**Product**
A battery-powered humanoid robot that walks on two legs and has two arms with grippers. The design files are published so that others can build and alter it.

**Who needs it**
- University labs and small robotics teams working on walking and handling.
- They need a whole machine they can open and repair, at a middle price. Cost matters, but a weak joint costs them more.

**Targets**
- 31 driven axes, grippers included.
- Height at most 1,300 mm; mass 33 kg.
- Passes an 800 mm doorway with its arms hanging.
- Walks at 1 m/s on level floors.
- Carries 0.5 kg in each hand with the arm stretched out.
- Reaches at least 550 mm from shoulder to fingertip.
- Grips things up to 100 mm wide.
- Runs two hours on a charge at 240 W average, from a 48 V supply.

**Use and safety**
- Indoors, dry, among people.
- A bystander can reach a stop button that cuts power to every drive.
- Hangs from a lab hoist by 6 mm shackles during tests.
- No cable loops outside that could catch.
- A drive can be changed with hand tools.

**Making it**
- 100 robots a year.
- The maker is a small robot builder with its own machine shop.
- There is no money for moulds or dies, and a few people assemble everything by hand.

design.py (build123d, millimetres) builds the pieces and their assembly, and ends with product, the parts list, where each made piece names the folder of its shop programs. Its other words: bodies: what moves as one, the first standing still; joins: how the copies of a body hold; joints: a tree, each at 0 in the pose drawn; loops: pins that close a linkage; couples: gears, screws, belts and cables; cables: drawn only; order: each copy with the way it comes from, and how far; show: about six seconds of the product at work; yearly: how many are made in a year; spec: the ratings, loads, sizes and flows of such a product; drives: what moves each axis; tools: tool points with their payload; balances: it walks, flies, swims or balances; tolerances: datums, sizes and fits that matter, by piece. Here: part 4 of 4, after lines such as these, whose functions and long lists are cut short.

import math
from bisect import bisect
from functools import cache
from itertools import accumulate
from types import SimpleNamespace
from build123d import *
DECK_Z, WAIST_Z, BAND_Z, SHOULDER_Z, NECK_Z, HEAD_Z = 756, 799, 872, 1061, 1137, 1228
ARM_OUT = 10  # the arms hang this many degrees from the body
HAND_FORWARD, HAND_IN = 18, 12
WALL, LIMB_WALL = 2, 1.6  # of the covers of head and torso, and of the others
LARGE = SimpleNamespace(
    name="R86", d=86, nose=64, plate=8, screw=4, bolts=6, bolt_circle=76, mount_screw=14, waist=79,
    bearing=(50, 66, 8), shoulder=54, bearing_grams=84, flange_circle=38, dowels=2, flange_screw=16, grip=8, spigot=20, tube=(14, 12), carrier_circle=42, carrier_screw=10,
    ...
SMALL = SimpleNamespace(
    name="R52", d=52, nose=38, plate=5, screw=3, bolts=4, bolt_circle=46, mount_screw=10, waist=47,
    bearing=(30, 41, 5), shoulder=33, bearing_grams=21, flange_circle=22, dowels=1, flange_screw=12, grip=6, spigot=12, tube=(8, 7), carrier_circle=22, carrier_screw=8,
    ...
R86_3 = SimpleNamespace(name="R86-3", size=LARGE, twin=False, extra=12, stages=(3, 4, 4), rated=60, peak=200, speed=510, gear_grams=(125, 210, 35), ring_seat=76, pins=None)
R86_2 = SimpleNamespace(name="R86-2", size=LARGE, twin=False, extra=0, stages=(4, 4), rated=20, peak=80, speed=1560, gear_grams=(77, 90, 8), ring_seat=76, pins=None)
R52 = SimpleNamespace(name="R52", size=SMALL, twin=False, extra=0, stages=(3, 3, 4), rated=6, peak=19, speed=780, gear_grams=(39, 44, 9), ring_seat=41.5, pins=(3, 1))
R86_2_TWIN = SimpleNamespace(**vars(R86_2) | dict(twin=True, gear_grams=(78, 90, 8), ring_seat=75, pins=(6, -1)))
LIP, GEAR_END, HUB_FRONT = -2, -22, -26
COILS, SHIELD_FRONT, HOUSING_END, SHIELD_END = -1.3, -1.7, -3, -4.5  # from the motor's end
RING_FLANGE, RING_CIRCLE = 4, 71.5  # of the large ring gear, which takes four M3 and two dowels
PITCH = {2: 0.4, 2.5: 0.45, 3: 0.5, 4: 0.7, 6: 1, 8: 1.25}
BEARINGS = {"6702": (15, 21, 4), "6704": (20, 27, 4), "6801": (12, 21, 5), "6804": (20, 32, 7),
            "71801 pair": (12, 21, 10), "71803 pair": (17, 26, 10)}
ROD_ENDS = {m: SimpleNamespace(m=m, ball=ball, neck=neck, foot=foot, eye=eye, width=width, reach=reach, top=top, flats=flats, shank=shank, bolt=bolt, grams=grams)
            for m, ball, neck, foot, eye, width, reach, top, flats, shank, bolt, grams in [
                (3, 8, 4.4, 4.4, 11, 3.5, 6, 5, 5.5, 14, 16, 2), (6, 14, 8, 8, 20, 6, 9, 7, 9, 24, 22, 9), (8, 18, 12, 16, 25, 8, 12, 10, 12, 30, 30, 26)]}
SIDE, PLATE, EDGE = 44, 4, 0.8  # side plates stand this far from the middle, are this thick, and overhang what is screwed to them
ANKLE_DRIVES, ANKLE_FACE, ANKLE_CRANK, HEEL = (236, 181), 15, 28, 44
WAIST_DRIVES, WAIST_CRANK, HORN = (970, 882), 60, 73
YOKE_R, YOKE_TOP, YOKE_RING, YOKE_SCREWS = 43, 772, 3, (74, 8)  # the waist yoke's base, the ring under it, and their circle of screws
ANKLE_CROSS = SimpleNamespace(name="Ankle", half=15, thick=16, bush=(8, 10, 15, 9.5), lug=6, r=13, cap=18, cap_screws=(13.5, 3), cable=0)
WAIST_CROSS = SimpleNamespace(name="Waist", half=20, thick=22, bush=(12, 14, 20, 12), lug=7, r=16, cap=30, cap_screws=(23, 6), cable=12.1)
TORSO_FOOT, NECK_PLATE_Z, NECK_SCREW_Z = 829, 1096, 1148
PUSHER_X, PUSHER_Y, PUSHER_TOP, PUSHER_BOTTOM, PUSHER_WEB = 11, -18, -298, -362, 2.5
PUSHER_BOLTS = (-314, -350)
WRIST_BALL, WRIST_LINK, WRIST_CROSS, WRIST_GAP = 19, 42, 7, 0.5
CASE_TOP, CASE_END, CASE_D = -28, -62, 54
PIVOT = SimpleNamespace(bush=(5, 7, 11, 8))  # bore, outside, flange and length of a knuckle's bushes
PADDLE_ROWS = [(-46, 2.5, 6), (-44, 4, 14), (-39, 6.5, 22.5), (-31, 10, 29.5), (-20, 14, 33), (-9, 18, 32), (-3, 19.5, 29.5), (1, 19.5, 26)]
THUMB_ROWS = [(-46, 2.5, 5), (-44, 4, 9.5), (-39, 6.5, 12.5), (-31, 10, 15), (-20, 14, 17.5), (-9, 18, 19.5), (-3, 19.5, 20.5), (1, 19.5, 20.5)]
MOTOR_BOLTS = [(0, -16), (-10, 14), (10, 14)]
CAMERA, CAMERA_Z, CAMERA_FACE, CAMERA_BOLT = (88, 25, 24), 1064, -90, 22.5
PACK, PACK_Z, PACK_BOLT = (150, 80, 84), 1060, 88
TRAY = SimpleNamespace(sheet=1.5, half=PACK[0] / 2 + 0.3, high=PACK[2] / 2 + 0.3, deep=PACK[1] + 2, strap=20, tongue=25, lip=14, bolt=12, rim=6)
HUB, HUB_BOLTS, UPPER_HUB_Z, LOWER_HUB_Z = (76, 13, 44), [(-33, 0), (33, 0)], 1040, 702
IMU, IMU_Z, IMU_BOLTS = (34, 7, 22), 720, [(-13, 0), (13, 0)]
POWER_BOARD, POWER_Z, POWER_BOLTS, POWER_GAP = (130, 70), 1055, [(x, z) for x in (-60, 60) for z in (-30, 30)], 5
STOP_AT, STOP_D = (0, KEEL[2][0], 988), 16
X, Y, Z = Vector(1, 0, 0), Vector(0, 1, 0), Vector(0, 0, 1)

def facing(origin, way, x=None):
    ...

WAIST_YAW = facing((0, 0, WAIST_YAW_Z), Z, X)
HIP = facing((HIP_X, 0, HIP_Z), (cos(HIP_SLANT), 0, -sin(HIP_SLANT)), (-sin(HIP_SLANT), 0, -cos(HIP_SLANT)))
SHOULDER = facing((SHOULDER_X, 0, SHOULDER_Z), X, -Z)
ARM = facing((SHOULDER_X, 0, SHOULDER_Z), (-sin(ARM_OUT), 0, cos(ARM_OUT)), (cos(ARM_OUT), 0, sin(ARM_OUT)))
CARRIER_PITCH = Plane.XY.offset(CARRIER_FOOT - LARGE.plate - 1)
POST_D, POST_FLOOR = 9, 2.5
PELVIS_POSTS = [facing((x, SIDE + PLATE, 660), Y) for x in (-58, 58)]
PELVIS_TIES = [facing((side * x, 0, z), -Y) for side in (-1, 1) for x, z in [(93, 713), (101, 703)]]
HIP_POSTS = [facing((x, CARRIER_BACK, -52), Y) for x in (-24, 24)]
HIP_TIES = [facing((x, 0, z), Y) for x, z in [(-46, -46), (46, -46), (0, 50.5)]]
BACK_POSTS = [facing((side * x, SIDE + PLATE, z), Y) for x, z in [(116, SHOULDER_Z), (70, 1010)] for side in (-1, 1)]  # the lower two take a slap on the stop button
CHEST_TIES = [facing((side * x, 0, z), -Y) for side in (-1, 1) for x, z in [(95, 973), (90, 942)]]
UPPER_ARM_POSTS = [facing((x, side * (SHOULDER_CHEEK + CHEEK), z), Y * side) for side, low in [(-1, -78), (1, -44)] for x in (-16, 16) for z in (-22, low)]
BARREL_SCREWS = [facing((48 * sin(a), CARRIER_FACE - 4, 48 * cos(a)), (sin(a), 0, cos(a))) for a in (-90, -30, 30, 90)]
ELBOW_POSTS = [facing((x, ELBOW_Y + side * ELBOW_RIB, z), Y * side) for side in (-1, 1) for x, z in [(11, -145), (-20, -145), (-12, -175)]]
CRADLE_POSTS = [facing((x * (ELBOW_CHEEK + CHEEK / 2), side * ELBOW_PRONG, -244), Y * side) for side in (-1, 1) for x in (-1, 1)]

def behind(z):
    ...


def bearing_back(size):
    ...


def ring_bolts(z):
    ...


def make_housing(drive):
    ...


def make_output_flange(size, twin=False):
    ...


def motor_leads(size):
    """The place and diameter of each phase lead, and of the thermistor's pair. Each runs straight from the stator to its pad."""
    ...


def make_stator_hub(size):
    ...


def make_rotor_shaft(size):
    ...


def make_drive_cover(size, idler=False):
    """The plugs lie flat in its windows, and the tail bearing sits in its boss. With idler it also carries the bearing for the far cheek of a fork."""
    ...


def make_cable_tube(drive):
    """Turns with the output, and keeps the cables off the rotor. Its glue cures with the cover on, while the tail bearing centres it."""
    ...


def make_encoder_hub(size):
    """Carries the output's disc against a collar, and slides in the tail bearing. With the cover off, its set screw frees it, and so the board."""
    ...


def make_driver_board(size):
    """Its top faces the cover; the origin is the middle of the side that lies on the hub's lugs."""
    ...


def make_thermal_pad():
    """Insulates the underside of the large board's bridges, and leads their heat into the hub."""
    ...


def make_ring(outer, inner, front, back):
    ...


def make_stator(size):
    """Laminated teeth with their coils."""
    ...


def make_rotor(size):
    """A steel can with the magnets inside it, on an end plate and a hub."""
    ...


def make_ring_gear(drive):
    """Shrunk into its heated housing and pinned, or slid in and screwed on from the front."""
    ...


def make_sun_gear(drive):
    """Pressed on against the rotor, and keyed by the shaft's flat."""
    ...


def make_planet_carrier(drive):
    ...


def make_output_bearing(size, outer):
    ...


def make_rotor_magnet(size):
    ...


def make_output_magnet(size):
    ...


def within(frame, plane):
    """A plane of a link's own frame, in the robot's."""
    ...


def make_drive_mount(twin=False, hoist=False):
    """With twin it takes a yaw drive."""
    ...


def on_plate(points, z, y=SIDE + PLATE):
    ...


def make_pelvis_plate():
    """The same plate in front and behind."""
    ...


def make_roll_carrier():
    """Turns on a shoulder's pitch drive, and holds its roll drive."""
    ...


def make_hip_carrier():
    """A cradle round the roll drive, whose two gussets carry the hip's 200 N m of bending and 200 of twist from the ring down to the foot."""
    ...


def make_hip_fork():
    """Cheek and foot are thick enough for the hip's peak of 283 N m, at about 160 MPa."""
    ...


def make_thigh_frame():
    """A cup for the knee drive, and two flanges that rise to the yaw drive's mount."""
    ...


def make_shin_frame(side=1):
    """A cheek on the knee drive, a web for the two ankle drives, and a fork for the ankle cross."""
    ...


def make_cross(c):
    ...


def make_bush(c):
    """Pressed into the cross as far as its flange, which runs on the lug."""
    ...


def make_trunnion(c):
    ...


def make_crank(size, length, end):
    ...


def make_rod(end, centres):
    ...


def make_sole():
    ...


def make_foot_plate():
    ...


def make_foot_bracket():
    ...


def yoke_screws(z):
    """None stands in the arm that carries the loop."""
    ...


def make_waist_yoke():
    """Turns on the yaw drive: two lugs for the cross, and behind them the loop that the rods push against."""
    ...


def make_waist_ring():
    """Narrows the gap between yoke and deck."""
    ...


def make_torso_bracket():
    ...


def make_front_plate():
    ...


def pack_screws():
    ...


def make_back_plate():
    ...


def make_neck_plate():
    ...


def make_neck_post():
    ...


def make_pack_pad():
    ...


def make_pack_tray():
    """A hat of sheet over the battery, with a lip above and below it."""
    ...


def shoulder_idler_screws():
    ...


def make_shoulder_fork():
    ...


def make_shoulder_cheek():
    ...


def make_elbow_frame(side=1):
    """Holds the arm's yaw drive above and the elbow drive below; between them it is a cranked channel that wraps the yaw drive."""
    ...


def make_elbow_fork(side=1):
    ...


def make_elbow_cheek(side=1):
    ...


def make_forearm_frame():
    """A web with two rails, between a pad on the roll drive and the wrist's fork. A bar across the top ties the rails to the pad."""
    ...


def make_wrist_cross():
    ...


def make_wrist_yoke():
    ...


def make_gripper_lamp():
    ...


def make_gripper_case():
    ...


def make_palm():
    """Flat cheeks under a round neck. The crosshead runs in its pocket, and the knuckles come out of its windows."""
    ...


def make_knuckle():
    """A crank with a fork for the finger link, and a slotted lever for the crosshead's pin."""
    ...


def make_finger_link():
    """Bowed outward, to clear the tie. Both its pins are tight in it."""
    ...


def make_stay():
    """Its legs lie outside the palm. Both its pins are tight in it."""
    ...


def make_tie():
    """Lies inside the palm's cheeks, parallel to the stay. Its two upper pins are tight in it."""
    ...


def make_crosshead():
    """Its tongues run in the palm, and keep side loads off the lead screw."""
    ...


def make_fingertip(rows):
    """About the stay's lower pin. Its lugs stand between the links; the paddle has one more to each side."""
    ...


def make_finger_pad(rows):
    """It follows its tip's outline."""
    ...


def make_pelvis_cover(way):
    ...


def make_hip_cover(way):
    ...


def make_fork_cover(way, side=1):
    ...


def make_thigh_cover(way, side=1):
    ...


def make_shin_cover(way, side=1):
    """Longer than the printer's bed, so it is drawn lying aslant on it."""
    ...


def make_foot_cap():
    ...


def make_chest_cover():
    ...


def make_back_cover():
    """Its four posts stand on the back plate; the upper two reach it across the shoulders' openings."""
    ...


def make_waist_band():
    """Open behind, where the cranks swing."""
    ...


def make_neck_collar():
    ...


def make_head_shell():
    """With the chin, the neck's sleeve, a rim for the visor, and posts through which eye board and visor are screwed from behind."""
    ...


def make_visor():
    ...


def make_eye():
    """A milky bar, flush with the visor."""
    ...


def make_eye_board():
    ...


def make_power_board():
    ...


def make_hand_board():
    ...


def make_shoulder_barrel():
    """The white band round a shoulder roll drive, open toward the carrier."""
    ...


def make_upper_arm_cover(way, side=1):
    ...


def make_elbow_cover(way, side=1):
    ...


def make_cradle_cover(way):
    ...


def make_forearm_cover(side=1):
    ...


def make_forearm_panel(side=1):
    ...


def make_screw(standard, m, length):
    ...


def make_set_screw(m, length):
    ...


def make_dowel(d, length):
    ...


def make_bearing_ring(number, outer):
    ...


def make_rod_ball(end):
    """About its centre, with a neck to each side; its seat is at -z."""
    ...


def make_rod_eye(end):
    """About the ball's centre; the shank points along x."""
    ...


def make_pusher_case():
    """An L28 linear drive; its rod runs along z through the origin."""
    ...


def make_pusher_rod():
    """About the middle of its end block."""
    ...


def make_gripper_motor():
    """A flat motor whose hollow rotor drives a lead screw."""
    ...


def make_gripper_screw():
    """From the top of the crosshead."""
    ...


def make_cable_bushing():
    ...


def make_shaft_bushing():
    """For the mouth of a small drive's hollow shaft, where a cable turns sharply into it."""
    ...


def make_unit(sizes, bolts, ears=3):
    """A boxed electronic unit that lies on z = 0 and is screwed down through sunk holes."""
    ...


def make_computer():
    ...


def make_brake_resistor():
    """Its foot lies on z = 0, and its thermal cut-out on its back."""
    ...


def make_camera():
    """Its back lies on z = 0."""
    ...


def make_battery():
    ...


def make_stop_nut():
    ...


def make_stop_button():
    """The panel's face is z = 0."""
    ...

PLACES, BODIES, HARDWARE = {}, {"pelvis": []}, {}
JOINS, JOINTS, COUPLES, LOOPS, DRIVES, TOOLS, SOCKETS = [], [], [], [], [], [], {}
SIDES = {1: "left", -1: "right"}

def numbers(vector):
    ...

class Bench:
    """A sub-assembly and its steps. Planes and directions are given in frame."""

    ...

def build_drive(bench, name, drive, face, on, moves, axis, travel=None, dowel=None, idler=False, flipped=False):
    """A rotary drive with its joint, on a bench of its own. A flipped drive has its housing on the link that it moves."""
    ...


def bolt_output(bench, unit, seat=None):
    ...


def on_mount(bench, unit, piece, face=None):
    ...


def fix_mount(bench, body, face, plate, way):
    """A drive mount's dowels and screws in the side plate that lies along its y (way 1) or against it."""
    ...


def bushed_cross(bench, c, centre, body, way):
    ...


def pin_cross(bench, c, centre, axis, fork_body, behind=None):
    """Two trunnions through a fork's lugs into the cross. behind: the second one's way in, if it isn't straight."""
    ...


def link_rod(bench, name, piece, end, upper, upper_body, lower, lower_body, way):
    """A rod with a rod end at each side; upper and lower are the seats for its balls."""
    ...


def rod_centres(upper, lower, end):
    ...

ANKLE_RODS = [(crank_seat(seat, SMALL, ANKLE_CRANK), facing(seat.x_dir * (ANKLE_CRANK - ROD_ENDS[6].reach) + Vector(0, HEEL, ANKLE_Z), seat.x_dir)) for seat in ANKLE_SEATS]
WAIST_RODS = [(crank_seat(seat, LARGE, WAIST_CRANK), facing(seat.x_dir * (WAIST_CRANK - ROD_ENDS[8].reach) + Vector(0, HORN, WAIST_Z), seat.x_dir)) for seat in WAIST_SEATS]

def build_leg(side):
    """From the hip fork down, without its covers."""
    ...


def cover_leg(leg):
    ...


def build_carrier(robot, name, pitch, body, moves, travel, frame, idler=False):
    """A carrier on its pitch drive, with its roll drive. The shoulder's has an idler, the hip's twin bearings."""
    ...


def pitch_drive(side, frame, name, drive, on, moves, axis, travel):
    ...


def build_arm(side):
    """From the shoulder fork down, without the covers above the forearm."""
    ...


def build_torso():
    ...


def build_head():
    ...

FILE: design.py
def build_robot():
    robot, pelvis = Bench("robot"), "pelvis"
    plate = robot.put("Pelvis plate", pelvis)
    yaw = build_drive(robot, "waist yaw", R86_2_TWIN, WAIST_YAW, pelvis, "waist yoke", Z, (-60, 60), Y)
    robot.take(on_mount(robot, yaw, "Yaw mount"), -Y)
    fix_mount(robot, pelvis, WAIST_YAW, plate, 1)
    hips = {side: pitch_drive(side, HIP, f"{s} hip pitch", R86_3, pelvis, f"{s} hip", -Z, (-60, 115)) for side, s in SIDES.items()}
    for pitch in hips.values():
        pitch.steps = robot.steps
        pitch.take(on_mount(pitch, pitch.unit, "Drive mount"), -Y)
        fix_mount(pitch, pelvis, CARRIER_PITCH, plate, 1)
    plate = robot.put("Pelvis plate", pelvis, facing((0, 0, 0), Z, -X), -Y)
    fix_mount(robot, pelvis, WAIST_YAW, plate, -1)
    for pitch in hips.values():
        fix_mount(pitch, pelvis, CARRIER_PITCH, plate, -1)
    robot.put("Hub", pelvis, facing((0, SIDE + PLATE, LOWER_HUB_Z), Y, X), Y)
    robot.screws("ISO4762", 3, 6, pelvis, on_plate(HUB_BOLTS, LOWER_HUB_Z), 3)
    robot.put("Inertial unit", pelvis, facing((0, -SIDE - PLATE, IMU_Z), -Y, X), -Y)
    robot.screws("ISO4762", 3, 6, pelvis, on_plate(IMU_BOLTS, IMU_Z, -SIDE - PLATE), 3)
    yoke = Bench("waist yoke")
    yoke.put("Waist yoke", "waist yoke")
    yoke.put("Waist ring", "waist yoke", way=-Z)
    yoke.screws("ISO4762", 3, 14, "waist yoke", yoke_screws(YOKE_TOP))
    robot.take(yoke, Z, 80)
    bolt_output(robot, yaw)

    legs = []
    for side, s in SIDES.items():
        hip, roll = build_carrier(robot, f"{s} hip roll", hips[side], f"{s} hip", f"{s} hip fork", (-45, 86), HIP)
        hip.cover_with_inserts("Hip front cover", f"{s} hip", -Y, HIP_TIES, across="x")
        robot.take(leg := build_leg(side), -Y, 220)
        bolt_output(hip, roll)
        leg.steps = robot.steps
        legs.append((hip, leg))

    centre = (0, 0, WAIST_Z)
    bushed_cross(robot, WAIST_CROSS, centre, "waist cross", Z)
    pin_cross(robot, WAIST_CROSS, centre, Y, "waist yoke", [Y * 26, Z * 50])
    robot.take(torso := build_torso(), Z, 80)
    pin_cross(robot, WAIST_CROSS, centre, X, "torso")
    for (upper, lower), level, piece in zip(WAIST_RODS, ("upper", "lower"), ("Long waist rod", "Short waist rod")):
        link_rod(robot, f"{level} waist rod", piece, ROD_ENDS[8], upper, f"{level} waist crank", lower, "waist yoke", Y + lower.z_dir * 0.3)
    robot.joint("waist roll", "waist yoke", "waist cross", centre, Y, (-15, 15))
    robot.joint("waist pitch", "waist cross", "torso", centre, X, (-15, 30))

    for side, s in SIDES.items():
        upper, hand = f"{s} upper arm", s.title()
        shoulder, roll = build_carrier(robot, f"{s} shoulder roll", torso.shoulders[side], f"{s} shoulder", upper, (-5 - ARM_OUT, 110 - ARM_OUT), SHOULDER, True)
        shoulder.put("Shoulder barrel", f"{s} shoulder", way=Y)
        shoulder.screws("ISO10642", 3, 8, f"{s} shoulder", BARREL_SCREWS[2:])
        robot.take(arm := build_arm(side), -Y, 200)
        bolt_output(shoulder, roll)
        arm.steps = robot.steps
        JOINS.append([roll.idler, arm.put("Shoulder cheek", upper, way=Y, across="x"), "press"])
        arm.screws("ISO10642", 3, 12, upper, shoulder_idler_screws())
        for way, face, back in [(-1, "front", ""), (1, "back", " back")]:
            own = lambda posts: [p for p in posts if p.origin.Y * way > 0]
            arm.cover(f"{hand} upper arm {face} cover", upper, Y * way, own(UPPER_ARM_POSTS))
            arm.cover(f"Elbow{back} cover " + ("A" if side > 0 else "B"), f"{s} elbow link", Y * way, own(ELBOW_POSTS), 6)
            arm.cover(f"Elbow fork{back} cover", f"{s} elbow fork", Y * way, own(CRADLE_POSTS), across="x")

    for hip, leg in legs:
        hip.cover("Hip back cover", f"{SIDES[leg.side]} hip", Y, HIP_POSTS + HIP_TIES, across="x")
        cover_leg(leg)
    robot.cover_with_inserts("Pelvis back cover", pelvis, Y, PELVIS_TIES, PELVIS_POSTS, 6)
    robot.cover("Pelvis front cover", pelvis, -Y, PELVIS_TIES)
    pack = Bench("battery")
    JOINS.append([pack.put("Battery", "torso", Plane((0, SIDE + PLATE + TRAY.deep - PACK[1] / 2, PACK_Z))), pack.put("Battery pad", "torso", way=-Y, travel=20), "glue"])
    robot.take(pack, Y, 100)
    robot.put("Battery tray", "torso", way=Y, travel=100)
    robot.screws("ISO4762", 3, 6, "torso", pack_screws(), 1.5)
    robot.put("Neck collar", "torso", way=Z)
    back = Bench("back cover")
    back.inserts("torso", CHEST_TIES, back.put("Back cover", "torso"))
    back.put("Stop button", "torso", facing(STOP_AT, Y), Y, 50)
    back.put("Stop nut", "torso", facing(STOP_AT, Y), -Y, 110)
    robot.take(back, Y, 120)
    robot.screws("ISO4762", 3, 6, "torso", BACK_POSTS, POST_FLOOR)
    robot.cover("Chest cover", "torso", -Y, CHEST_TIES)
    robot.take(build_head(), Z, 60)
    robot.screws("ISO4762", 3, 8, "torso", [facing((0, 12.2, NECK_SCREW_Z), Y)], POST_FLOOR)
    return robot


def copies(piece, shape):
    return [place * shape for place in PLACES[piece]]


# ---- The harness: diameter, and the points on each body that a cable passes. Each names what it feeds. ----
# A silicone core of 0.5 mm2 is 1.8 across, one of 1.5 mm2 2.8, of 2.5 mm2 3.6 and of 4 mm2 4.5. A CAN pair lies in the gap between two cores.
MAIN_LEAD = 4.5  # one core of 4 mm2, for the pack's 30 A
TRUNK = 9  # two cores of 2.5 mm2 and the EtherCAT cable of 4 mm, sleeved, for the rail's 24 A
LARGE_CHAIN = 6  # two cores of 1.5 mm2 and CAN, sleeved, for 15 A
SMALL_CHAIN = 4  # two cores of 0.5 mm2 and CAN, sleeved, for 6.3 A
TORSO_CABLES = [
    # Battery to power board, plus and minus
    (MAIN_LEAD, {"torso": [(-76, 64, 1092), (-82, 53, 1095), (-86, 25, 1098), (-74, 5, 1093), (-57, 5, 1084), (-48, 16, 1078), (-43.6, 27, 1075)]}),
    (MAIN_LEAD, {"torso": [(-76, 72, 1097), (-83, 56, 1100), (-86, 28, 1103), (-69, -3, 1095), (-46, -2, 1081), (-37, 15, 1075), (-36.4, 27, 1075)]}),
    # Both contacts of the stop button
    (3.5, {"torso": [(0, 106, 988), (7, 98, 988), (26, 80, 987), (48, 58, 988), (58, 44, 994), (63, 29, 1012), (60, 26, 1031), (55, 29, 1047)]}),
    # Both ends of the brake resistor
    (2.5, {"torso": [(33, -56, 903), (41, -53, 911), (55, -44, 935), (56, -20, 977), (48, -2, 1000), (36, 15, 1018), (27.5, 27, 1028.5)]}),
    (2.5, {"torso": [(-33, -56, 903), (-34, -60, 915), (-28, -65, 920), (0, -74, 920), (33, -69, 915), (50, -60, 920), (62, -46, 937), (62, -20, 977), (52, 0, 1001), (39, 15, 1019), (31.5, 27, 1028.5)]}),
    # Both ends of the resistor's thermal cut-out
    (3, {"torso": [(10, -66, 903), (34, -65, 908), (54, -57, 919), (66, -44, 939), (67, -20, 978), (61, 6, 1011), (57, 21, 1027), (55, 29, 1035)]}),
    # 12 V to the computer
    (4, {"torso": [(40, 27, 1032), (52, -9, 1018), (59, -43, 997), (51, -60, 990)]}),
    # The signals of stop and chopper, to and from the computer
    (3, {"torso": [(56, 33, 1066), (60, 14, 1050), (61, -14, 1016), (63, -44, 984), (59, -56, 977), (51, -60, 975)]}),
    # 48 V to the upper hub, plus and minus
    *((MAIN_LEAD, {"torso": [(way * 3.6, 27, 1029), (way * 3.6, -30, 1029)]}) for way in (-1, 1)),
    # EtherCAT
    (4, {"torso": [(-51, -60, 990), (-62, -42, 1001), (-56, -35, 1025), (-39, -37, 1050)]}),
    # USB to the camera
    (4, {"torso": [(30, -58, 1024), (34, -59, 1044), (36, -64, 1060)]}),
    # 5 V to the eye board
    (4, {"torso": [(-30, -58, 1024), (-39, -56, 1044), (-42, -43, 1069), (-29, -24, 1081), (-4, -3, 1094), (0, 0, 1108), (0, 0, 1140), (0, -3, 1171), (0, -58, 1215)]}),
    # Upper waist drive
    (LARGE_CHAIN, {"torso": [(-24, -37, 1017), (-27, -34, 993), (-29, -26, 975), (-30, -22, 970)]}),
    # Lower waist drive
    (LARGE_CHAIN, {"torso": [(30, -22, 970), (30, -26, 965), (30, -36, 926), (30, -26, 887), (30, -22, 882)]}),
    # 48 V and EtherCAT to the lower hub, through the waist cross and the yaw drive
    (TRUNK, {"torso": [(0, -37, 1017), (0, -38, 960), (0, -39, 900), (0, -37, 863), (0, -27.5, 842), (0, -15, 831), (0, -2.5, 814.5)], "waist cross": [(0, 0, 799)],
             "waist yoke": [(0, 0, 769), (0, 0, 745)], "pelvis": [(0, -1, 708), (0, 3, 681.5), (0, 16.5, 668.5), (0, 35, 666.5), (0, 48.5, 673.5), (0, 54, 679)]}),
    # Waist yaw drive
    (LARGE_CHAIN, {"pelvis": [(-12, 54, 679), (-15.5, 44, 673.5), (-22.5, 24.5, 671.5), (-27.5, 10, 679.5), (-30, 2, 691)]}),
    # Inertial unit
    (3, {"pelvis": [(11, 54, 679), (9, 30, 668), (5, 0, 660), (2, -30, 664), (1, -50, 685), (0, -52, 708)]}),
]

SIDE_CABLES = [
    # Hip pitch
    (LARGE_CHAIN, {"pelvis": [(24, 54, 679), (27, 46, 675), (33, 28, 678), (54, 4, 701), (63, 0, 701)]}),
    # Hip roll
    (LARGE_CHAIN, {"pelvis": [(17, 0, 655), (10.5, -8, 660.5), (9, -15.5, 670), (16, -18.5, 683), (26.5, -13.5, 689.5), (40, -1, 685), (50.5, 2.5, 670)],
                   "hip": [(75, -1.5, 644.5), (94.5, -1, 628.5), (97, 2, 614), (91, 12, 601.5), (89, 32.5, 594), (95, 42, 581.5), (105.5, 38.5, 568), (111, 30, 562)]}),
    # Hip yaw
    (LARGE_CHAIN, {"hip": [(159, 30, 610), (154, 38, 605.5), (147, 42, 598), (138.5, 38.5, 589.5), (134, 31, 585.5), (134.5, 5.5, 585.5)],
                   "hip fork": [(135, -24, 586), (133, -49, 583), (132.5, -60.5, 575), (132, -66, 557.5), (133, -62, 532), (135.5, -52.5, 519.5), (137, -39.5, 515.5), (136, -15.5, 515.5),
                                (135, -1, 503.5), (133, 1.5, 481)],
                   "thigh": [(136, 2, 454), (133.5, -2.5, 433.5), (136, 1, 421.5), (143.5, 12.5, 414.5), (150, 23.5, 419), (152.5, 29, 430.5), (152, 29, 438)]}),
    # Knee
    (LARGE_CHAIN, {"thigh": [(122, -26, 438), (129, -27, 431), (157, -26, 423), (173, -10, 401), (176, -5, 388), (176, 0, 380)]}),
    # Upper ankle drive, from the knee drive's fused outlet
    (SMALL_CHAIN, {"thigh": [(173, -33, 350), (179, -28, 350), (184, -17, 350), (183, -5, 351), (177, 1, 351), (163, 2, 350), (138, 0, 350)],
                   "shin": [(110, 2, 351), (98, 0, 348), (90, -5, 343), (86, -14, 335), (92, -26, 322), (98, -33, 305), (97, -35, 276), (99, -35, 256), (105, -34, 243), (112, -33, 236)]}),
    # Lower ankle drive
    (SMALL_CHAIN, {"shin": [(158, -33, 236), (169, -35, 226), (174, -36, 208), (167, -35, 189), (158, -33, 181)]}),
    # Shoulder pitch
    (LARGE_CHAIN, {"torso": [(39, -37, 1030), (84, 0, 1031)]}),
    # Shoulder roll
    (LARGE_CHAIN, {"torso": [(84, 0, 1095), (76.5, 0, 1090.5), (70, 0, 1078), (74, 0, 1065), (85, 0, 1058.5), (112, 0.5, 1062.5)],
                   "shoulder": [(141.5, -1.5, 1059), (158.5, 3, 1070), (163.5, 17, 1086), (176.5, 33.5, 1090), (190.5, 37, 1090.5), (204, 32, 1092)]}),
]
ARM_CABLES = [
    # Arm yaw, from the shoulder roll drive's fused outlet, with a loose turn round the idler hub
    (SMALL_CHAIN, {"shoulder": [(-32, 28, 2), (-29, 32, 7.5), (-22.5, 36, 16.5), (-9, 37, 25)],
                   "upper arm": [(6.5, 36.5, 24.5), (22, 35.5, 14), (25.5, 33.5, -11.5), (21.5, 36.5, -33), (15.5, 32.5, -47.5), (9.5, 24, -51.5), (4.5, 12.5, -50.5), (1, 2.5, -56), (0, 0, -62), (-0.5, 0, -74)],
                   "elbow link": [(0, -0.5, -109.5), (0, 0.5, -123.5), (0, -5.5, -131.5), (0, -16.5, -132.5), (0, -24, -125), (0, -25, -116)]}),
    # Elbow
    (SMALL_CHAIN, {"elbow link": [(0, 23, -116), (3.5, 20, -121.5), (13, 7, -129), (21, -6, -135), (23, -12, -142)]}),
    # Forearm roll, with a loose turn round the idler hub
    (SMALL_CHAIN, {"elbow link": [(23, -12, -188), (29.5, -4.5, -184), (32, 4.5, -176), (30.5, 6.5, -164), (29.5, -1, -151.5), (30.5, -13.5, -147.5)],
                   "elbow fork": [(30, -27, -153), (32.5, -31.5, -161), (37.5, -33.5, -173.5), (38, -33, -187), (38, -31, -200), (35, -26.5, -212), (30, -18, -219), (25.5, -7.5, -222), (23, 0, -229)]}),
    # Hand board
    (SMALL_CHAIN, {"elbow fork": [(-25, 0, -229), (-24.5, 0, -219.5), (-15.5, 0, -211), (-3.5, 0, -214), (1, 0, -223), (-1, 0, -243)],
                   "forearm": [(0, 0, -277), (-1, 2, -289), (3, 9.5, -301.5), (2.5, 11.5, -312.5), (0, 11, -317)]}),
    # Both wrist drives
    *((3, {"forearm": [(way * 14, 11, -351), (way * 13, 11, -359), (way * 12, 5, -366), (way * 11, -3, -367), (way * 11, -8, -363)]}) for way in (-1, 1)),
    # Gripper, with a bow behind the wrist
    (3, {"forearm": [(0, 11, -351), (0, 12, -375), (0, 17, -400), (0, 21, -418)], "hand": [(-1.7, 12.8, -436.4), (-7, 5, -460.3)]}),
]


def cable(d, runs, side=1, frame=Plane.XY):
    bench = Bench("harness", side, frame)
    return {"d": d, "finish": "black rubber",
            "through": [[body if body in BODIES else f"{SIDES[side]} {body}", numbers(bench.point(p))] for body, points in runs.items() for p in points]}


def motor_cables(socket):
    """Three phase leads, of 2.5 mm2 in a large drive and 0.5 mm2 in a small one, and the pair of the winding's thermistor."""
    size = socket.drive.size
    board = within(socket.frame, behind(-socket.drive.extra))
    return [cable(d, {socket.case: [(*at, -z) for z in (size.motor_end + COILS, size.board_seat)]}, frame=board) for at, d in motor_leads(size)]


ROBOT = build_robot()
CABLES = [*(cable(*row) for row in TORSO_CABLES), *(lead for socket in SOCKETS.values() for lead in motor_cables(socket)),
          *(cable(*row, side, frame) for side in SIDES for rows, frame in [(SIDE_CABLES, Plane.XY), (ARM_CABLES, ARM)] for row in rows)]

if __name__ == "__main__":
    assembly = Compound(children=[
        *copies("Chest cover", make_chest_cover()),  # Chest cover
        *copies("Back cover", make_back_cover()),  # Back cover
        *copies("Pelvis back cover", make_pelvis_cover(1)),  # Pelvis back cover
        *copies("Pelvis front cover", make_pelvis_cover(-1)),  # Pelvis front cover
        *copies("Left shin back cover", make_shin_cover(1)),  # Left shin back cover
        *copies("Left shin front cover", make_shin_cover(-1)),  # Left shin front cover
        *copies("Right shin back cover", make_shin_cover(1, -1)),  # Right shin back cover
        *copies("Right shin front cover", make_shin_cover(-1, -1)),  # Right shin front cover
        *copies("Left thigh back cover", make_thigh_cover(1)),  # Left thigh back cover
        *copies("Left thigh front cover", make_thigh_cover(-1)),  # Left thigh front cover
        *copies("Right thigh back cover", make_thigh_cover(1, -1)),  # Right thigh back cover
        *copies("Right thigh front cover", make_thigh_cover(-1, -1)),  # Right thigh front cover
        *copies("Left hip fork cover", make_fork_cover(-1)),  # Left hip fork cover
        *copies("Right hip fork cover", make_fork_cover(-1, -1)),  # Right hip fork cover
        *copies("Hip front cover", make_hip_cover(-1)),  # Hip front cover
        *copies("Hip back cover", make_hip_cover(1)),  # Hip back cover
        *copies("Hip collar", make_fork_cover(1)),  # Hip collar
        *copies("Head shell", make_head_shell()),  # Head shell
        *copies("Visor", make_visor()),  # Visor
        *copies("Foot cap", make_foot_cap()),  # Foot cap
        *copies("Left upper arm front cover", make_upper_arm_cover(-1)),  # Left upper arm front cover
        *copies("Left upper arm back cover", make_upper_arm_cover(1)),  # Left upper arm back cover
        *copies("Right upper arm front cover", make_upper_arm_cover(-1, -1)),  # Right upper arm front cover
        *copies("Right upper arm back cover", make_upper_arm_cover(1, -1)),  # Right upper arm back cover
        *copies("Elbow cover A", make_elbow_cover(-1)),  # Elbow cover A
        *copies("Elbow back cover A", make_elbow_cover(1)),  # Elbow back cover A
        *copies("Elbow fork cover", make_cradle_cover(-1)),  # Elbow fork cover
        *copies("Elbow fork back cover", make_cradle_cover(1)),  # Elbow fork back cover
        *copies("Elbow cover B", make_elbow_cover(-1, -1)),  # Elbow cover B
        *copies("Elbow back cover B", make_elbow_cover(1, -1)),  # Elbow back cover B
        *copies("Forearm cover A", make_forearm_cover()),  # Forearm cover A
        *copies("Forearm panel A", make_forearm_panel()),  # Forearm panel A
        *copies("Forearm cover B", make_forearm_cover(-1)),  # Forearm cover B
        *copies("Forearm panel B", make_forearm_panel(-1)),  # Forearm panel B
        *copies("Waist band", make_waist_band()),  # Waist band
        *copies("Shoulder barrel", make_shoulder_barrel()),  # Shoulder barrel
        *copies("Neck collar", make_neck_collar()),  # Neck collar
        *copies("Battery tray", make_pack_tray()),  # Battery tray
        *copies("Pelvis plate", make_pelvis_plate()),  # Pelvis plate
        *copies("R86-2 housing", make_housing(R86_2)),  # R86-2 housing
        *copies("R86 output flange", make_output_flange(LARGE)),  # R86 output flange
        *copies("R86 output bearing outer ring", make_output_bearing(LARGE, True)),  # R86 output bearing outer ring
        *copies("R86 output bearing inner ring", make_output_bearing(LARGE, False)),  # R86 output bearing inner ring
        *copies("R86-2 cable tube", make_cable_tube(R86_2)),  # R86-2 cable tube
        *copies("R86-2 ring gear", make_ring_gear(R86_2)),  # R86-2 ring gear
        *copies("R86-2 planet carrier", make_planet_carrier(R86_2)),  # R86-2 planet carrier
        *copies("R86-2 sun gear", make_sun_gear(R86_2)),  # R86-2 sun gear
        *copies("R86 stator hub", make_stator_hub(LARGE)),  # R86 stator hub
        *copies("Bearing 71803 pair outer ring", make_bearing_ring("71803 pair", True)),  # Bearing 71803 pair outer ring
        *copies("Bearing 71803 pair inner ring", make_bearing_ring("71803 pair", False)),  # Bearing 71803 pair inner ring
        *copies("R86 stator", make_stator(LARGE)),  # R86 stator
        *copies("R86 rotor shaft", make_rotor_shaft(LARGE)),  # R86 rotor shaft
        *copies("R86 rotor", make_rotor(LARGE)),  # R86 rotor
        *copies("R86 rotor encoder magnet", make_rotor_magnet(LARGE)),  # R86 rotor encoder magnet
        *copies("R86 thermal pad", make_thermal_pad()),  # R86 thermal pad
        *copies("R86 driver board", make_driver_board(LARGE)),  # R86 driver board
        *copies("R86 output encoder magnet", make_output_magnet(LARGE)),  # R86 output encoder magnet
        *copies("R86 encoder hub", make_encoder_hub(LARGE)),  # R86 encoder hub
        *copies("R86 cover", make_drive_cover(LARGE)),  # R86 cover
        *copies("Bearing 6704 outer ring", make_bearing_ring("6704", True)),  # Bearing 6704 outer ring
        *copies("Bearing 6704 inner ring", make_bearing_ring("6704", False)),  # Bearing 6704 inner ring
        *copies("R86-2 twin housing", make_housing(R86_2_TWIN)),  # R86-2 twin housing
        *copies("R86 twin output flange", make_output_flange(LARGE, twin=True)),  # R86 twin output flange
        *copies("R86-2 twin ring gear", make_ring_gear(R86_2_TWIN)),  # R86-2 twin ring gear
        *copies("Drive mount", make_drive_mount()),  # Drive mount
        *copies("Yaw mount", make_drive_mount(twin=True)),  # Yaw mount
        *copies("Shoulder mount", make_drive_mount(hoist=True)),  # Shoulder mount
        *copies("R86-3 housing", make_housing(R86_3)),  # R86-3 housing
        *copies("R86-3 cable tube", make_cable_tube(R86_3)),  # R86-3 cable tube
        *copies("R86-3 ring gear", make_ring_gear(R86_3)),  # R86-3 ring gear
        *copies("R86-3 planet carrier", make_planet_carrier(R86_3)),  # R86-3 planet carrier
        *copies("R86-3 sun gear", make_sun_gear(R86_3)),  # R86-3 sun gear
        *copies("Hub", make_unit(HUB, HUB_BOLTS)),  # Hub
        *copies("Inertial unit", make_unit(IMU, IMU_BOLTS)),  # Inertial unit
        *copies("Waist yoke", make_waist_yoke()),  # Waist yoke
        *copies("Waist ring", make_waist_ring()),  # Waist ring
        *copies("Hip carrier", make_hip_carrier()),  # Hip carrier
        *copies("Roll carrier", make_roll_carrier()),  # Roll carrier
        *copies("Thigh frame", make_thigh_frame()),  # Thigh frame
        *copies("Hip fork", make_hip_fork()),  # Hip fork
        *copies("Left shin frame", make_shin_frame()),  # Left shin frame
        *copies("R52 housing", make_housing(R52)),  # R52 housing
        *copies("R52 output flange", make_output_flange(SMALL)),  # R52 output flange
        *copies("R52 output bearing outer ring", make_output_bearing(SMALL, True)),  # R52 output bearing outer ring
        *copies("R52 output bearing inner ring", make_output_bearing(SMALL, False)),  # R52 output bearing inner ring
        *copies("R52 cable tube", make_cable_tube(R52)),  # R52 cable tube
        *copies("R52 ring gear", make_ring_gear(R52)),  # R52 ring gear
        *copies("R52 planet carrier", make_planet_carrier(R52)),  # R52 planet carrier
        *copies("R52 sun gear", make_sun_gear(R52)),  # R52 sun gear
        *copies("R52 stator hub", make_stator_hub(SMALL)),  # R52 stator hub
        *copies("Bearing 71801 pair outer ring", make_bearing_ring("71801 pair", True)),  # Bearing 71801 pair outer ring
        *copies("Bearing 71801 pair inner ring", make_bearing_ring("71801 pair", False)),  # Bearing 71801 pair inner ring
        *copies("Bearing 6801 outer ring", make_bearing_ring("6801", True)),  # Bearing 6801 outer ring
        *copies("Bearing 6801 inner ring", make_bearing_ring("6801", False)),  # Bearing 6801 inner ring
        *copies("R52 stator", make_stator(SMALL)),  # R52 stator
        *copies("R52 rotor shaft", make_rotor_shaft(SMALL)),  # R52 rotor shaft
        *copies("R52 rotor", make_rotor(SMALL)),  # R52 rotor
        *copies("R52 rotor encoder magnet", make_rotor_magnet(SMALL)),  # R52 rotor encoder magnet
        *copies("R52 driver board", make_driver_board(SMALL)),  # R52 driver board
        *copies("R52 output encoder magnet", make_output_magnet(SMALL)),  # R52 output encoder magnet
        *copies("R52 encoder hub", make_encoder_hub(SMALL)),  # R52 encoder hub
        *copies("R52 cover", make_drive_cover(SMALL)),  # R52 cover
        *copies("Bearing 6702 outer ring", make_bearing_ring("6702", True)),  # Bearing 6702 outer ring
        *copies("Bearing 6702 inner ring", make_bearing_ring("6702", False)),  # Bearing 6702 inner ring
        *copies("Ankle crank", make_crank(SMALL, ANKLE_CRANK, ROD_ENDS[6])),  # Ankle crank
        *copies("Ankle cross", make_cross(ANKLE_CROSS)),  # Ankle cross
        *copies("Ankle bush", make_bush(ANKLE_CROSS)),  # Ankle bush
        *copies("Ankle trunnion", make_trunnion(ANKLE_CROSS)),  # Ankle trunnion
        *copies("Foot plate", make_foot_plate()),  # Foot plate
        *copies("Foot bracket", make_foot_bracket()),  # Foot bracket
        *copies("Sole", make_sole()),  # Sole
        *copies("Long ankle rod", make_rod(ROD_ENDS[6], rod_centres(*ANKLE_RODS[0], ROD_ENDS[6]))),  # Long ankle rod
        *copies("Rod end M6 eye", make_rod_eye(ROD_ENDS[6])),  # Rod end M6 eye
        *copies("Rod end M6 ball", make_rod_ball(ROD_ENDS[6])),  # Rod end M6 ball
        *copies("Short ankle rod", make_rod(ROD_ENDS[6], rod_centres(*ANKLE_RODS[1], ROD_ENDS[6]))),  # Short ankle rod
        *copies("Right shin frame", make_shin_frame(-1)),  # Right shin frame
        *copies("Waist cross", make_cross(WAIST_CROSS)),  # Waist cross
        *copies("Waist bush", make_bush(WAIST_CROSS)),  # Waist bush
        *copies("Waist trunnion", make_trunnion(WAIST_CROSS)),  # Waist trunnion
        *copies("Back plate", make_back_plate()),  # Back plate
        *copies("Waist crank", make_crank(LARGE, WAIST_CRANK, ROD_ENDS[8])),  # Waist crank
        *copies("Torso bracket", make_torso_bracket()),  # Torso bracket
        *copies("Board spacer", make_ring(6, 3.2, POWER_GAP, 0)),  # Board spacer
        *copies("Power board", make_power_board()),  # Power board
        *copies("Neck plate", make_neck_plate()),  # Neck plate
        *copies("Neck post", make_neck_post()),  # Neck post
        *copies("Front plate", make_front_plate()),  # Front plate
        *copies("Computer", make_computer()),  # Computer
        *copies("Brake resistor", make_brake_resistor()),  # Brake resistor
        *copies("Camera spacer", make_ring(7, 3.2, -CAMERA_FACE - CAMERA[1] - SIDE - PLATE, 0)),  # Camera spacer
        *copies("Camera", make_camera()),  # Camera
        *copies("Long waist rod", make_rod(ROD_ENDS[8], rod_centres(*WAIST_RODS[0], ROD_ENDS[8]))),  # Long waist rod
        *copies("Rod end M8 eye", make_rod_eye(ROD_ENDS[8])),  # Rod end M8 eye
        *copies("Rod end M8 ball", make_rod_ball(ROD_ENDS[8])),  # Rod end M8 ball
        *copies("Short waist rod", make_rod(ROD_ENDS[8], rod_centres(*WAIST_RODS[1], ROD_ENDS[8]))),  # Short waist rod
        *copies("R86 idler cover", make_drive_cover(LARGE, idler=True)),  # R86 idler cover
        *copies("Bearing 6804 outer ring", make_bearing_ring("6804", True)),  # Bearing 6804 outer ring
        *copies("Bearing 6804 inner ring", make_bearing_ring("6804", False)),  # Bearing 6804 inner ring
        *copies("Elbow frame", make_elbow_frame()),  # Elbow frame
        *copies("Right elbow frame", make_elbow_frame(-1)),  # Right elbow frame
        *copies("R52 idler cover", make_drive_cover(SMALL, idler=True)),  # R52 idler cover
        *copies("Shaft bushing", make_shaft_bushing()),  # Shaft bushing
        *copies("Shoulder fork", make_shoulder_fork()),  # Shoulder fork
        *copies("Elbow fork", make_elbow_fork()),  # Elbow fork
        *copies("Right elbow fork", make_elbow_fork(-1)),  # Right elbow fork
        *copies("Elbow cheek", make_elbow_cheek()),  # Elbow cheek
        *copies("Right elbow cheek", make_elbow_cheek(-1)),  # Right elbow cheek
        *copies("Forearm frame", make_forearm_frame()),  # Forearm frame
        *copies("Wrist drive case", make_pusher_case()),  # Wrist drive case
        *copies("Wrist drive rod", make_pusher_rod()),  # Wrist drive rod
        *copies("Hand board", make_hand_board()),  # Hand board
        *copies("Wrist cross", make_wrist_cross()),  # Wrist cross
        *copies("Gripper case", make_gripper_case()),  # Gripper case
        *copies("Gripper lamp", make_gripper_lamp()),  # Gripper lamp
        *copies("Gripper motor", make_gripper_motor()),  # Gripper motor
        *copies("Gripper lead screw", make_gripper_screw()),  # Gripper lead screw
        *copies("Crosshead", make_crosshead()),  # Crosshead
        *copies("Palm", make_palm()),  # Palm
        *copies("Knuckle", make_knuckle()),  # Knuckle
        *copies("Stay", make_stay()),  # Stay
        *copies("Knuckle bush", make_bush(PIVOT)),  # Knuckle bush
        *copies("Tie", make_tie()),  # Tie
        *copies("Finger link", make_finger_link()),  # Finger link
        *copies("Fingertip", make_fingertip(PADDLE_ROWS)),  # Fingertip
        *copies("Finger pad", make_finger_pad(PADDLE_ROWS)),  # Finger pad
        *copies("Thumb tip", make_fingertip(THUMB_ROWS)),  # Thumb tip
        *copies("Thumb pad", make_finger_pad(THUMB_ROWS)),  # Thumb pad
        *copies("Wrist yoke", make_wrist_yoke()),  # Wrist yoke
        *copies("Cable bushing", make_cable_bushing()),  # Cable bushing
        *copies("Wrist rod", make_rod(ROD_ENDS[3], WRIST_LINK)),  # Wrist rod
        *copies("Rod end M3 eye", make_rod_eye(ROD_ENDS[3])),  # Rod end M3 eye
        *copies("Rod end M3 ball", make_rod_ball(ROD_ENDS[3])),  # Rod end M3 ball
        *copies("Shoulder cheek", make_shoulder_cheek()),  # Shoulder cheek
        *copies("Battery", make_battery()),  # Battery
        *copies("Battery pad", make_pack_pad()),  # Battery pad
        *copies("Stop button", make_stop_button()),  # Stop button
        *copies("Stop nut", make_stop_nut()),  # Stop nut
        *copies("Eye board", make_eye_board()),  # Eye board
        *copies("Eye", make_eye()),  # Eye
        *copies("Insert", make_ring(4, 3, 0, -4)),  # Insert
        *copies("Button screw M3x16", make_screw("ISO7380", 3, 16)),  # Button screw M3x16
        *copies("Button screw M4x10", make_screw("ISO7380", 4, 10)),  # Button screw M4x10
        *copies("Button screw M6x22", make_screw("ISO7380", 6, 22)),  # Button screw M6x22
        *copies("Cap screw M2.5x10", make_screw("ISO4762", 2.5, 10)),  # Cap screw M2.5x10
        *copies("Cap screw M2.5x8", make_screw("ISO4762", 2.5, 8)),  # Cap screw M2.5x8
        *copies("Cap screw M2x16", make_screw("ISO4762", 2, 16)),  # Cap screw M2x16
        *copies("Cap screw M2x5", make_screw("ISO4762", 2, 5)),  # Cap screw M2x5
        *copies("Cap screw M3x10", make_screw("ISO4762", 3, 10)),  # Cap screw M3x10
        *copies("Cap screw M3x12", make_screw("ISO4762", 3, 12)),  # Cap screw M3x12
        *copies("Cap screw M3x14", make_screw("ISO4762", 3, 14)),  # Cap screw M3x14
        *copies("Cap screw M3x25", make_screw("ISO4762", 3, 25)),  # Cap screw M3x25
        *copies("Cap screw M3x6", make_screw("ISO4762", 3, 6)),  # Cap screw M3x6
        *copies("Cap screw M3x8", make_screw("ISO4762", 3, 8)),  # Cap screw M3x8
        *copies("Cap screw M4x16", make_screw("ISO4762", 4, 16)),  # Cap screw M4x16
        *copies("Cap screw M8x30", make_screw("ISO4762", 8, 30)),  # Cap screw M8x30
        *copies("Countersunk screw M3x10", make_screw("ISO10642", 3, 10)),  # Countersunk screw M3x10
        *copies("Countersunk screw M3x12", make_screw("ISO10642", 3, 12)),  # Countersunk screw M3x12
        *copies("Countersunk screw M3x14", make_screw("ISO10642", 3, 14)),  # Countersunk screw M3x14
        *copies("Countersunk screw M3x8", make_screw("ISO10642", 3, 8)),  # Countersunk screw M3x8
        *copies("Countersunk screw M4x10", make_screw("ISO10642", 4, 10)),  # Countersunk screw M4x10
        *copies("Countersunk screw M4x12", make_screw("ISO10642", 4, 12)),  # Countersunk screw M4x12
        *copies("Countersunk screw M4x14", make_screw("ISO10642", 4, 14)),  # Countersunk screw M4x14
        *copies("Set screw M2x2.5", make_set_screw(2, 2.5)),  # Set screw M2x2.5
        *copies("Dowel 3x10", make_dowel(3, 10)),  # Dowel 3x10
        *copies("Dowel 3x12", make_dowel(3, 12)),  # Dowel 3x12
        *copies("Dowel 3x20", make_dowel(3, 20)),  # Dowel 3x20
        *copies("Dowel 3x36", make_dowel(3, 36)),  # Dowel 3x36
        *copies("Dowel 3x50", make_dowel(3, 50)),  # Dowel 3x50
        *copies("Dowel 3x8", make_dowel(3, 8)),  # Dowel 3x8
        *copies("Dowel 4x10", make_dowel(4, 10)),  # Dowel 4x10
        *copies("Dowel 4x12", make_dowel(4, 12)),  # Dowel 4x12
        *copies("Dowel 4x8", make_dowel(4, 8)),  # Dowel 4x8
        *copies("Dowel 5x36", make_dowel(5, 36)),  # Dowel 5x36
        *copies("Dowel 8x14", make_dowel(8, 14)),  # Dowel 8x14
        *copies("Dowel 8x18", make_dowel(8, 18)),  # Dowel 8x18
    ])


# ---- The product ----
def made(material, finish, *names):
    return {name: {"folder": name.lower().replace(" ", "_").replace("-", "_"), "material": material, "finish": finish} for name in names}


def bought(what, finish, grams, *names, **more):
    """One unit; grams are shared evenly among its parts."""
    return {name: {"bought": what, "finish": finish, "grams": round(grams / len(names), 1), **more} for name in names}


def thread(m, start, end, male=False, pitch=None):
    return {"male": male, "d": m, "pitch": pitch or PITCH[m], "from": list(start), "to": list(end)}


def both(moves):
    return {f"{side} {joint}": value for side in SIDES.values() for joint, value in moves.items()}


def stride(side, lifted):
    """The slanted hip needs all three drives to swing a leg straight forward."""
    return {f"{side} {joint}": lifted * angle for joint, angle in {"hip pitch": 39, "hip roll": -7, "hip yaw": -27, "knee": 52, "ankle pitch": -22, "ankle roll": 4}.items()}


WHITE, BLACK_ANODISED = "#e9e9ec paint", "#26262a anodised aluminium"
PIECES = {
    **made("aluminium 7075-T6", BLACK_ANODISED, "Drive mount", "Yaw mount", "Shoulder mount", "Roll carrier", "Hip carrier", "Hip fork", "Thigh frame", "Left shin frame", "Right shin frame", "Ankle crank", "Ankle cross",
           "Foot bracket", "Waist yoke", "Waist cross", "Waist crank", "Torso bracket", "Elbow frame", "Right elbow frame", "Wrist cross", "Knuckle", "Finger link", "Stay", "Tie", "Crosshead", "R86 output flange", "R52 output flange",
           "R86 twin output flange", "Long ankle rod", "Short ankle rod", "Long waist rod", "Short waist rod"),
    **made("aluminium 6061-T6", BLACK_ANODISED, "Pelvis plate", "Waist ring", "Foot plate", "Front plate", "Back plate", "Neck plate", "Neck post", "Shoulder fork", "Shoulder cheek", "Elbow fork", "Elbow cheek",
           "Right elbow fork", "Right elbow cheek", "Forearm frame", "Wrist yoke", "Gripper case", "R86-3 housing", "R86-2 housing", "R86-2 twin housing", "R52 housing", "R86 stator hub", "R52 stator hub",
           "R86 cover", "R52 cover", "R86 idler cover", "R52 idler cover"),
    **made("aluminium 6061-T6", "aluminium", "R86-3 cable tube", "R86-2 cable tube", "R52 cable tube", "R86 encoder hub", "R52 encoder hub"),
    **made("aluminium 5052-H32", "black paint", "Battery tray"),
    **made("alloy steel 42CrMo4", "blackened steel", "R86 rotor shaft", "R52 rotor shaft", "Ankle trunnion", "Waist trunnion", "Wrist rod"),
    **made("PA12", WHITE, "Palm", "Fingertip", "Thumb tip"),
    **made("resin", WHITE, "Pelvis front cover", "Pelvis back cover", "Hip front cover", "Hip back cover", "Hip collar", "Left hip fork cover", "Right hip fork cover", "Foot cap", "Chest cover", "Back cover", "Neck collar", "Head shell",
           "Shoulder barrel", "Elbow cover A", "Elbow cover B", "Elbow back cover A", "Elbow back cover B", "Elbow fork cover", "Elbow fork back cover", "Forearm cover A", "Forearm cover B",
           *(f"{hand} {link} {face} cover" for hand in ("Left", "Right") for link in ("thigh", "shin", "upper arm") for face in ("front", "back"))),
    **made("resin", "#26262a paint", "Waist band", "Forearm panel A", "Forearm panel B"),
    **made("resin", "#202024 plastic", "Visor"),
    **made("resin", "white plastic", "Eye", "Gripper lamp"),
    **made("rubber", "black rubber", "Sole", "Finger pad", "Thumb pad"),
    **made("foam", "black rubber", "Battery pad"),
    **made("silicone", "grey rubber", "R86 thermal pad"),  # a soft, heat-conducting grade
    **made("FR4", "green plastic", "R86 driver board", "R52 driver board", "Power board", "Hand board", "Eye board"),
    **{name: {"bought": what, "finish": "steel" if what.startswith("ISO2338") else "blackened steel"} for name, what in HARDWARE.items()},
    "Insert": {"bought": "INSERT M3x4"},  # bonded, as resin doesn't melt
    **{f"Bearing {n} {ring} ring": {"bought": f"BEARING {n}"} for n in ("6801", "6804") for ring in ("outer", "inner")},
    **bought("angular contact ball bearing 71801, sealed, matched pair back to back, 12 x 21 x 10", "steel", 12.6, "Bearing 71801 pair outer ring", "Bearing 71801 pair inner ring"),
    **bought("angular contact ball bearing 71803, sealed, matched pair back to back, 17 x 26 x 10", "steel", 16.4, "Bearing 71803 pair outer ring", "Bearing 71803 pair inner ring"),
    **bought("thin-section ball bearing 6702, 15 x 21 x 4, shielded", "steel", 3.6, "Bearing 6702 outer ring", "Bearing 6702 inner ring"),
    **bought("thin-section ball bearing 6704, 20 x 27 x 4, shielded", "steel", 5.9, "Bearing 6704 outer ring", "Bearing 6704 inner ring"),
    **bought("flanged plain bush 8 x 10 x 9.5, steel-backed PTFE", "steel", 2.7, "Ankle bush"),
    **bought("flanged plain bush 12 x 14 x 12, steel-backed PTFE", "steel", 5, "Waist bush"),
    **bought("flanged plain bush 5 x 7 x 8, polymer", "black plastic", 0.3, "Knuckle bush"),
    **bought("slit rubber cable bushing for a 5 mm hole", "black rubber", 0.2, "Cable bushing", material="rubber"),
    **bought("slit rubber cable bushing for a 7 mm hole", "black rubber", 0.2, "Shaft bushing", material="rubber"),
    **bought("nylon spacer 6 x 3.2 x 5", "white plastic", 0.2, "Board spacer"),
    **bought("aluminium spacer 7 x 3.2 x 17", "aluminium", 1.5, "Camera spacer"),
    **bought("lithium-ion battery pack 13S2P 48 V 480 Wh with protection circuit, thermistor, on/off button and charging socket", "#2b3a55 plastic", 2200, "Battery"),
    **bought("x86 computer 12 V 25 W with Wi-Fi, Ethernet, USB-C, three inputs and a relay output", "aluminium", 320, "Computer"),
    **bought("wire-wound resistor in an aluminium case, 6.8 ohm 50 W, with a thermal cut-out that opens at 100 C", "aluminium", 34, "Brake resistor"),
    **bought("EtherCAT to CAN FD hub, three channels fused at 15 A, 48 V 2 W", "dark grey plastic", 45, "Hub"),
    **bought("inertial measurement unit, 5 V 0.3 W", "red plastic", 10, "Inertial unit"),
    **bought("stereo depth camera with colour sensor, USB 5 V 3 W", "#18181c plastic", 72, "Camera", threads=[thread(3, (x, 2, 0), (x, 2, 6)) for x in (-CAMERA_BOLT, CAMERA_BOLT)]),
    **bought("latching emergency stop switch 16 mm, two break contacts, 60 V 3 A", "red plastic", 18, "Stop button", threads=[thread(STOP_D, (0, 0, 0), (0, 0, -10), True, 1)]),
    **bought("panel nut M16 x 1", "steel", 2.5, "Stop nut", threads=[thread(STOP_D, (0, 0, -WALL), (0, 0, -WALL - 3), pitch=1)]),
    **bought("linear servo actuator L28, 24 V 110 N, with driver", "dark grey paint", 90, "Wrist drive case",
             threads=[thread(3, (0, -PUSHER_WEB - PUSHER_Y, z), (0, -PUSHER_WEB - PUSHER_Y - 7, z)) for z in PUSHER_BOLTS]),
    **bought("linear servo actuator L28, 24 V 110 N, with driver", "steel", 10, "Wrist drive rod", threads=[thread(3, (4, 0, 0), (-4, 0, 0))]),
    **bought("flat linear servo actuator 45 mm, 24 V 270 N, with driver", "dark grey paint", 115, "Gripper motor",
             threads=[thread(3, (x, y, CASE_TOP - 6), (x, y, CASE_TOP - 12)) for x, y in MOTOR_BOLTS]),
    **bought("flat linear servo actuator 45 mm, 24 V 270 N, with driver", "steel", 4, "Gripper lead screw", threads=[thread(3, (0, 0, 0), (0, 0, -6), True)]),
}
for end in ROD_ENDS.values():
    what = f"wide-angle rod end M{end.m}, female"
    PIECES |= bought(what, "blackened steel", 0.6 * end.grams, f"Rod end M{end.m} eye", threads=[thread(end.m, (end.shank, 0, 0), (end.shank - 1.5 * end.m - 2, 0, 0))])
    PIECES |= bought(what, "blackened steel", 0.4 * end.grams, f"Rod end M{end.m} ball")

for drive in (R86_3, R86_2, R86_2_TWIN, R52):
    what = f"planetary reducer {math.prod(drive.stages)}:1, {len(drive.stages)} stages, size {drive.size.d}, {drive.peak} N m peak"
    for part, grams in zip(("twin " * drive.twin + "ring gear", "planet carrier", "sun gear"), drive.gear_grams):
        PIECES |= bought(what, "steel", grams, f"{drive.name} {part}")
    if not drive.pins:
        PIECES[f"{drive.name} ring gear"]["threads"] = [thread(3, p.origin, p.offset(-RING_FLANGE).origin) for p in ring_bolts(bearing_back(LARGE))]
for size, amps in ((LARGE, 60), (SMALL, 8)):
    n = size.name
    PIECES |= bought("crossed roller bearing {} x {} x {}, full complement, sealed".format(*size.bearing), "steel", size.bearing_grams, f"{n} output bearing outer ring", f"{n} output bearing inner ring")
    motor = f"frameless brushless motor {size.bore - 1} x {HUB_FRONT - size.motor_end} mm, outer rotor, with thermistor, 48 V {amps} A peak"
    PIECES |= bought(motor, "copper", size.stator_grams, f"{n} stator") | bought(motor, "steel", size.rotor_grams, f"{n} rotor")
    for which, bore in (("rotor", size.shaft[0]), ("output", BEARINGS[size.tail][0])):
        PIECES |= bought(f"nonius encoder disc {size.disc:g} x {bore:g}, 32 and 31 pole pairs on a steel back", "dark grey paint", size.disc_grams, f"{n} {which} encoder magnet")

product = {
    "name": "AgiBot Lingxi X1 humanoid robot",
    "yearly": 100,
    "pieces": PIECES,
    "bodies": BODIES,
    "joins": JOINS,  # screws in metal and the rods' ends, set to length in a jig, also take threadlocker, and bearing seats, sun gears, carriers' hubs and shrunk ring gears retaining compound
    "joints": JOINTS,  # the ranges are the controller's, with no hard stops, and it keeps one limb off another; both axes of a cross at once reach about 0.7 of theirs
    "couples": COUPLES,
    "loops": LOOPS,
    "drives": DRIVES,
    "tools": TOOLS,
    # Each frame is screwed together bare, and its dowel holes are drilled and reamed through both pieces; they are marked as a set, and the inner holes are then opened to their sliding size.
    "tolerances": {"together": [["Pelvis plate", "Drive mount"], ["Pelvis plate", "Yaw mount"], ["Thigh frame", "Yaw mount"],
                                *([plate, piece] for plate in ("Front plate", "Back plate") for piece in ("Shoulder mount", "Torso bracket"))]},
    # Rails. Pack: 13S2P, 48 V, 30 A peak, switched and charged through the back cover, to the power board's 30 A fuse.
    #   48 V drives, 24 A: through a DC contactor in the plus line and transistors in the return, the precharge path among them; each line is held by its own contact of the stop button,
    #     and watched by the computer; to the upper hub in 4 mm2, and on to the lower in 2.5 mm2.
    #     Above 57.6 V a chopper burns the braking energy in the resistor, behind a 3 A fuse of its own; the resistor's thermal cut-out stops the drives as the button does.
    #   12 V, 2.2 A: converter ahead of the stop, for the computer, which stays on. 5 V, 1 A: its USB ports, for camera and eye board; the lower hub feeds the inertial unit.
    #   24 V, 2 A in each forearm: the hand board makes it from the arm's 48 V, for two wrist drives and the gripper.
    # Each rotary drive has its own board: three half bridges (R86 60 A, R52 8 A peak in a phase), sensing of current, bus voltage and winding heat, a sensor at each encoder disc, CAN FD.
    #   The controller holds each chain's supply current to 15 A at the R86, so peak torque comes only at low speed
    # Power and bus chain from socket to socket, in 1.5 mm2 behind the hubs' 15 A fuses: upper hub to each arm and to the waist pair; lower hub to each leg and the waist yaw.
    #   The R52 chains, 6 A and 0.5 mm2, start at the 6.3 A outlets of knee and shoulder roll. The last board of a chain ends its bus in 120 ohm. There are no brakes or fans.
    # A chain's XT30 plug passes the large drives' bores. The trunk's 30 A crimped contacts, and those of the arms' thin cables, are threaded first, and then clicked into their housings.
    "cables": CABLES,  # each is a sleeved bundle, or one core of a pair, with a keyed plug at both ends, tied to the frames; plugs and ties aren't drawn
    "order": ROBOT.steps,  # the cables are threaded before each output is bolted, which the steps leave out
    "balances": True,
    "show": [
        {"move": stride("left", 1) | {"right shoulder pitch": 25, "left shoulder pitch": -20} | both({"shoulder roll": 10, "elbow": 30}), "seconds": 1.1},
        {"move": stride("left", 0) | stride("right", 1) | {"right shoulder pitch": -20, "left shoulder pitch": 25}, "seconds": 1.1},
        {"move": stride("right", 0) | {"waist yaw": 25, "waist pitch": 15} | both({"shoulder pitch": 55, "elbow": 45, "forearm roll": 60, "wrist pitch": -HAND_FORWARD, "wrist roll": -HAND_IN, "grip": 12}), "seconds": 1.3},
        {"move": both({"grip": 2}), "seconds": 0.6},
        {"move": {"waist yaw": -35, "waist pitch": 0, "waist roll": 8} | both({"shoulder pitch": 40, "shoulder roll": 30, "arm yaw": -25, "elbow": 90, "wrist pitch": -30, "wrist roll": 0}), "seconds": 1.3},
        {"move": {"waist yaw": 0, "waist roll": 0} | both(dict.fromkeys(["shoulder pitch", "shoulder roll", "arm yaw", "elbow", "forearm roll", "wrist pitch", "grip"], 0)), "seconds": 1.1},
    ],
    "spec": {"grams": 33000, "size": [None, None, 1300], "volts": 48, "watts": 240, "run_hours": 2},
}
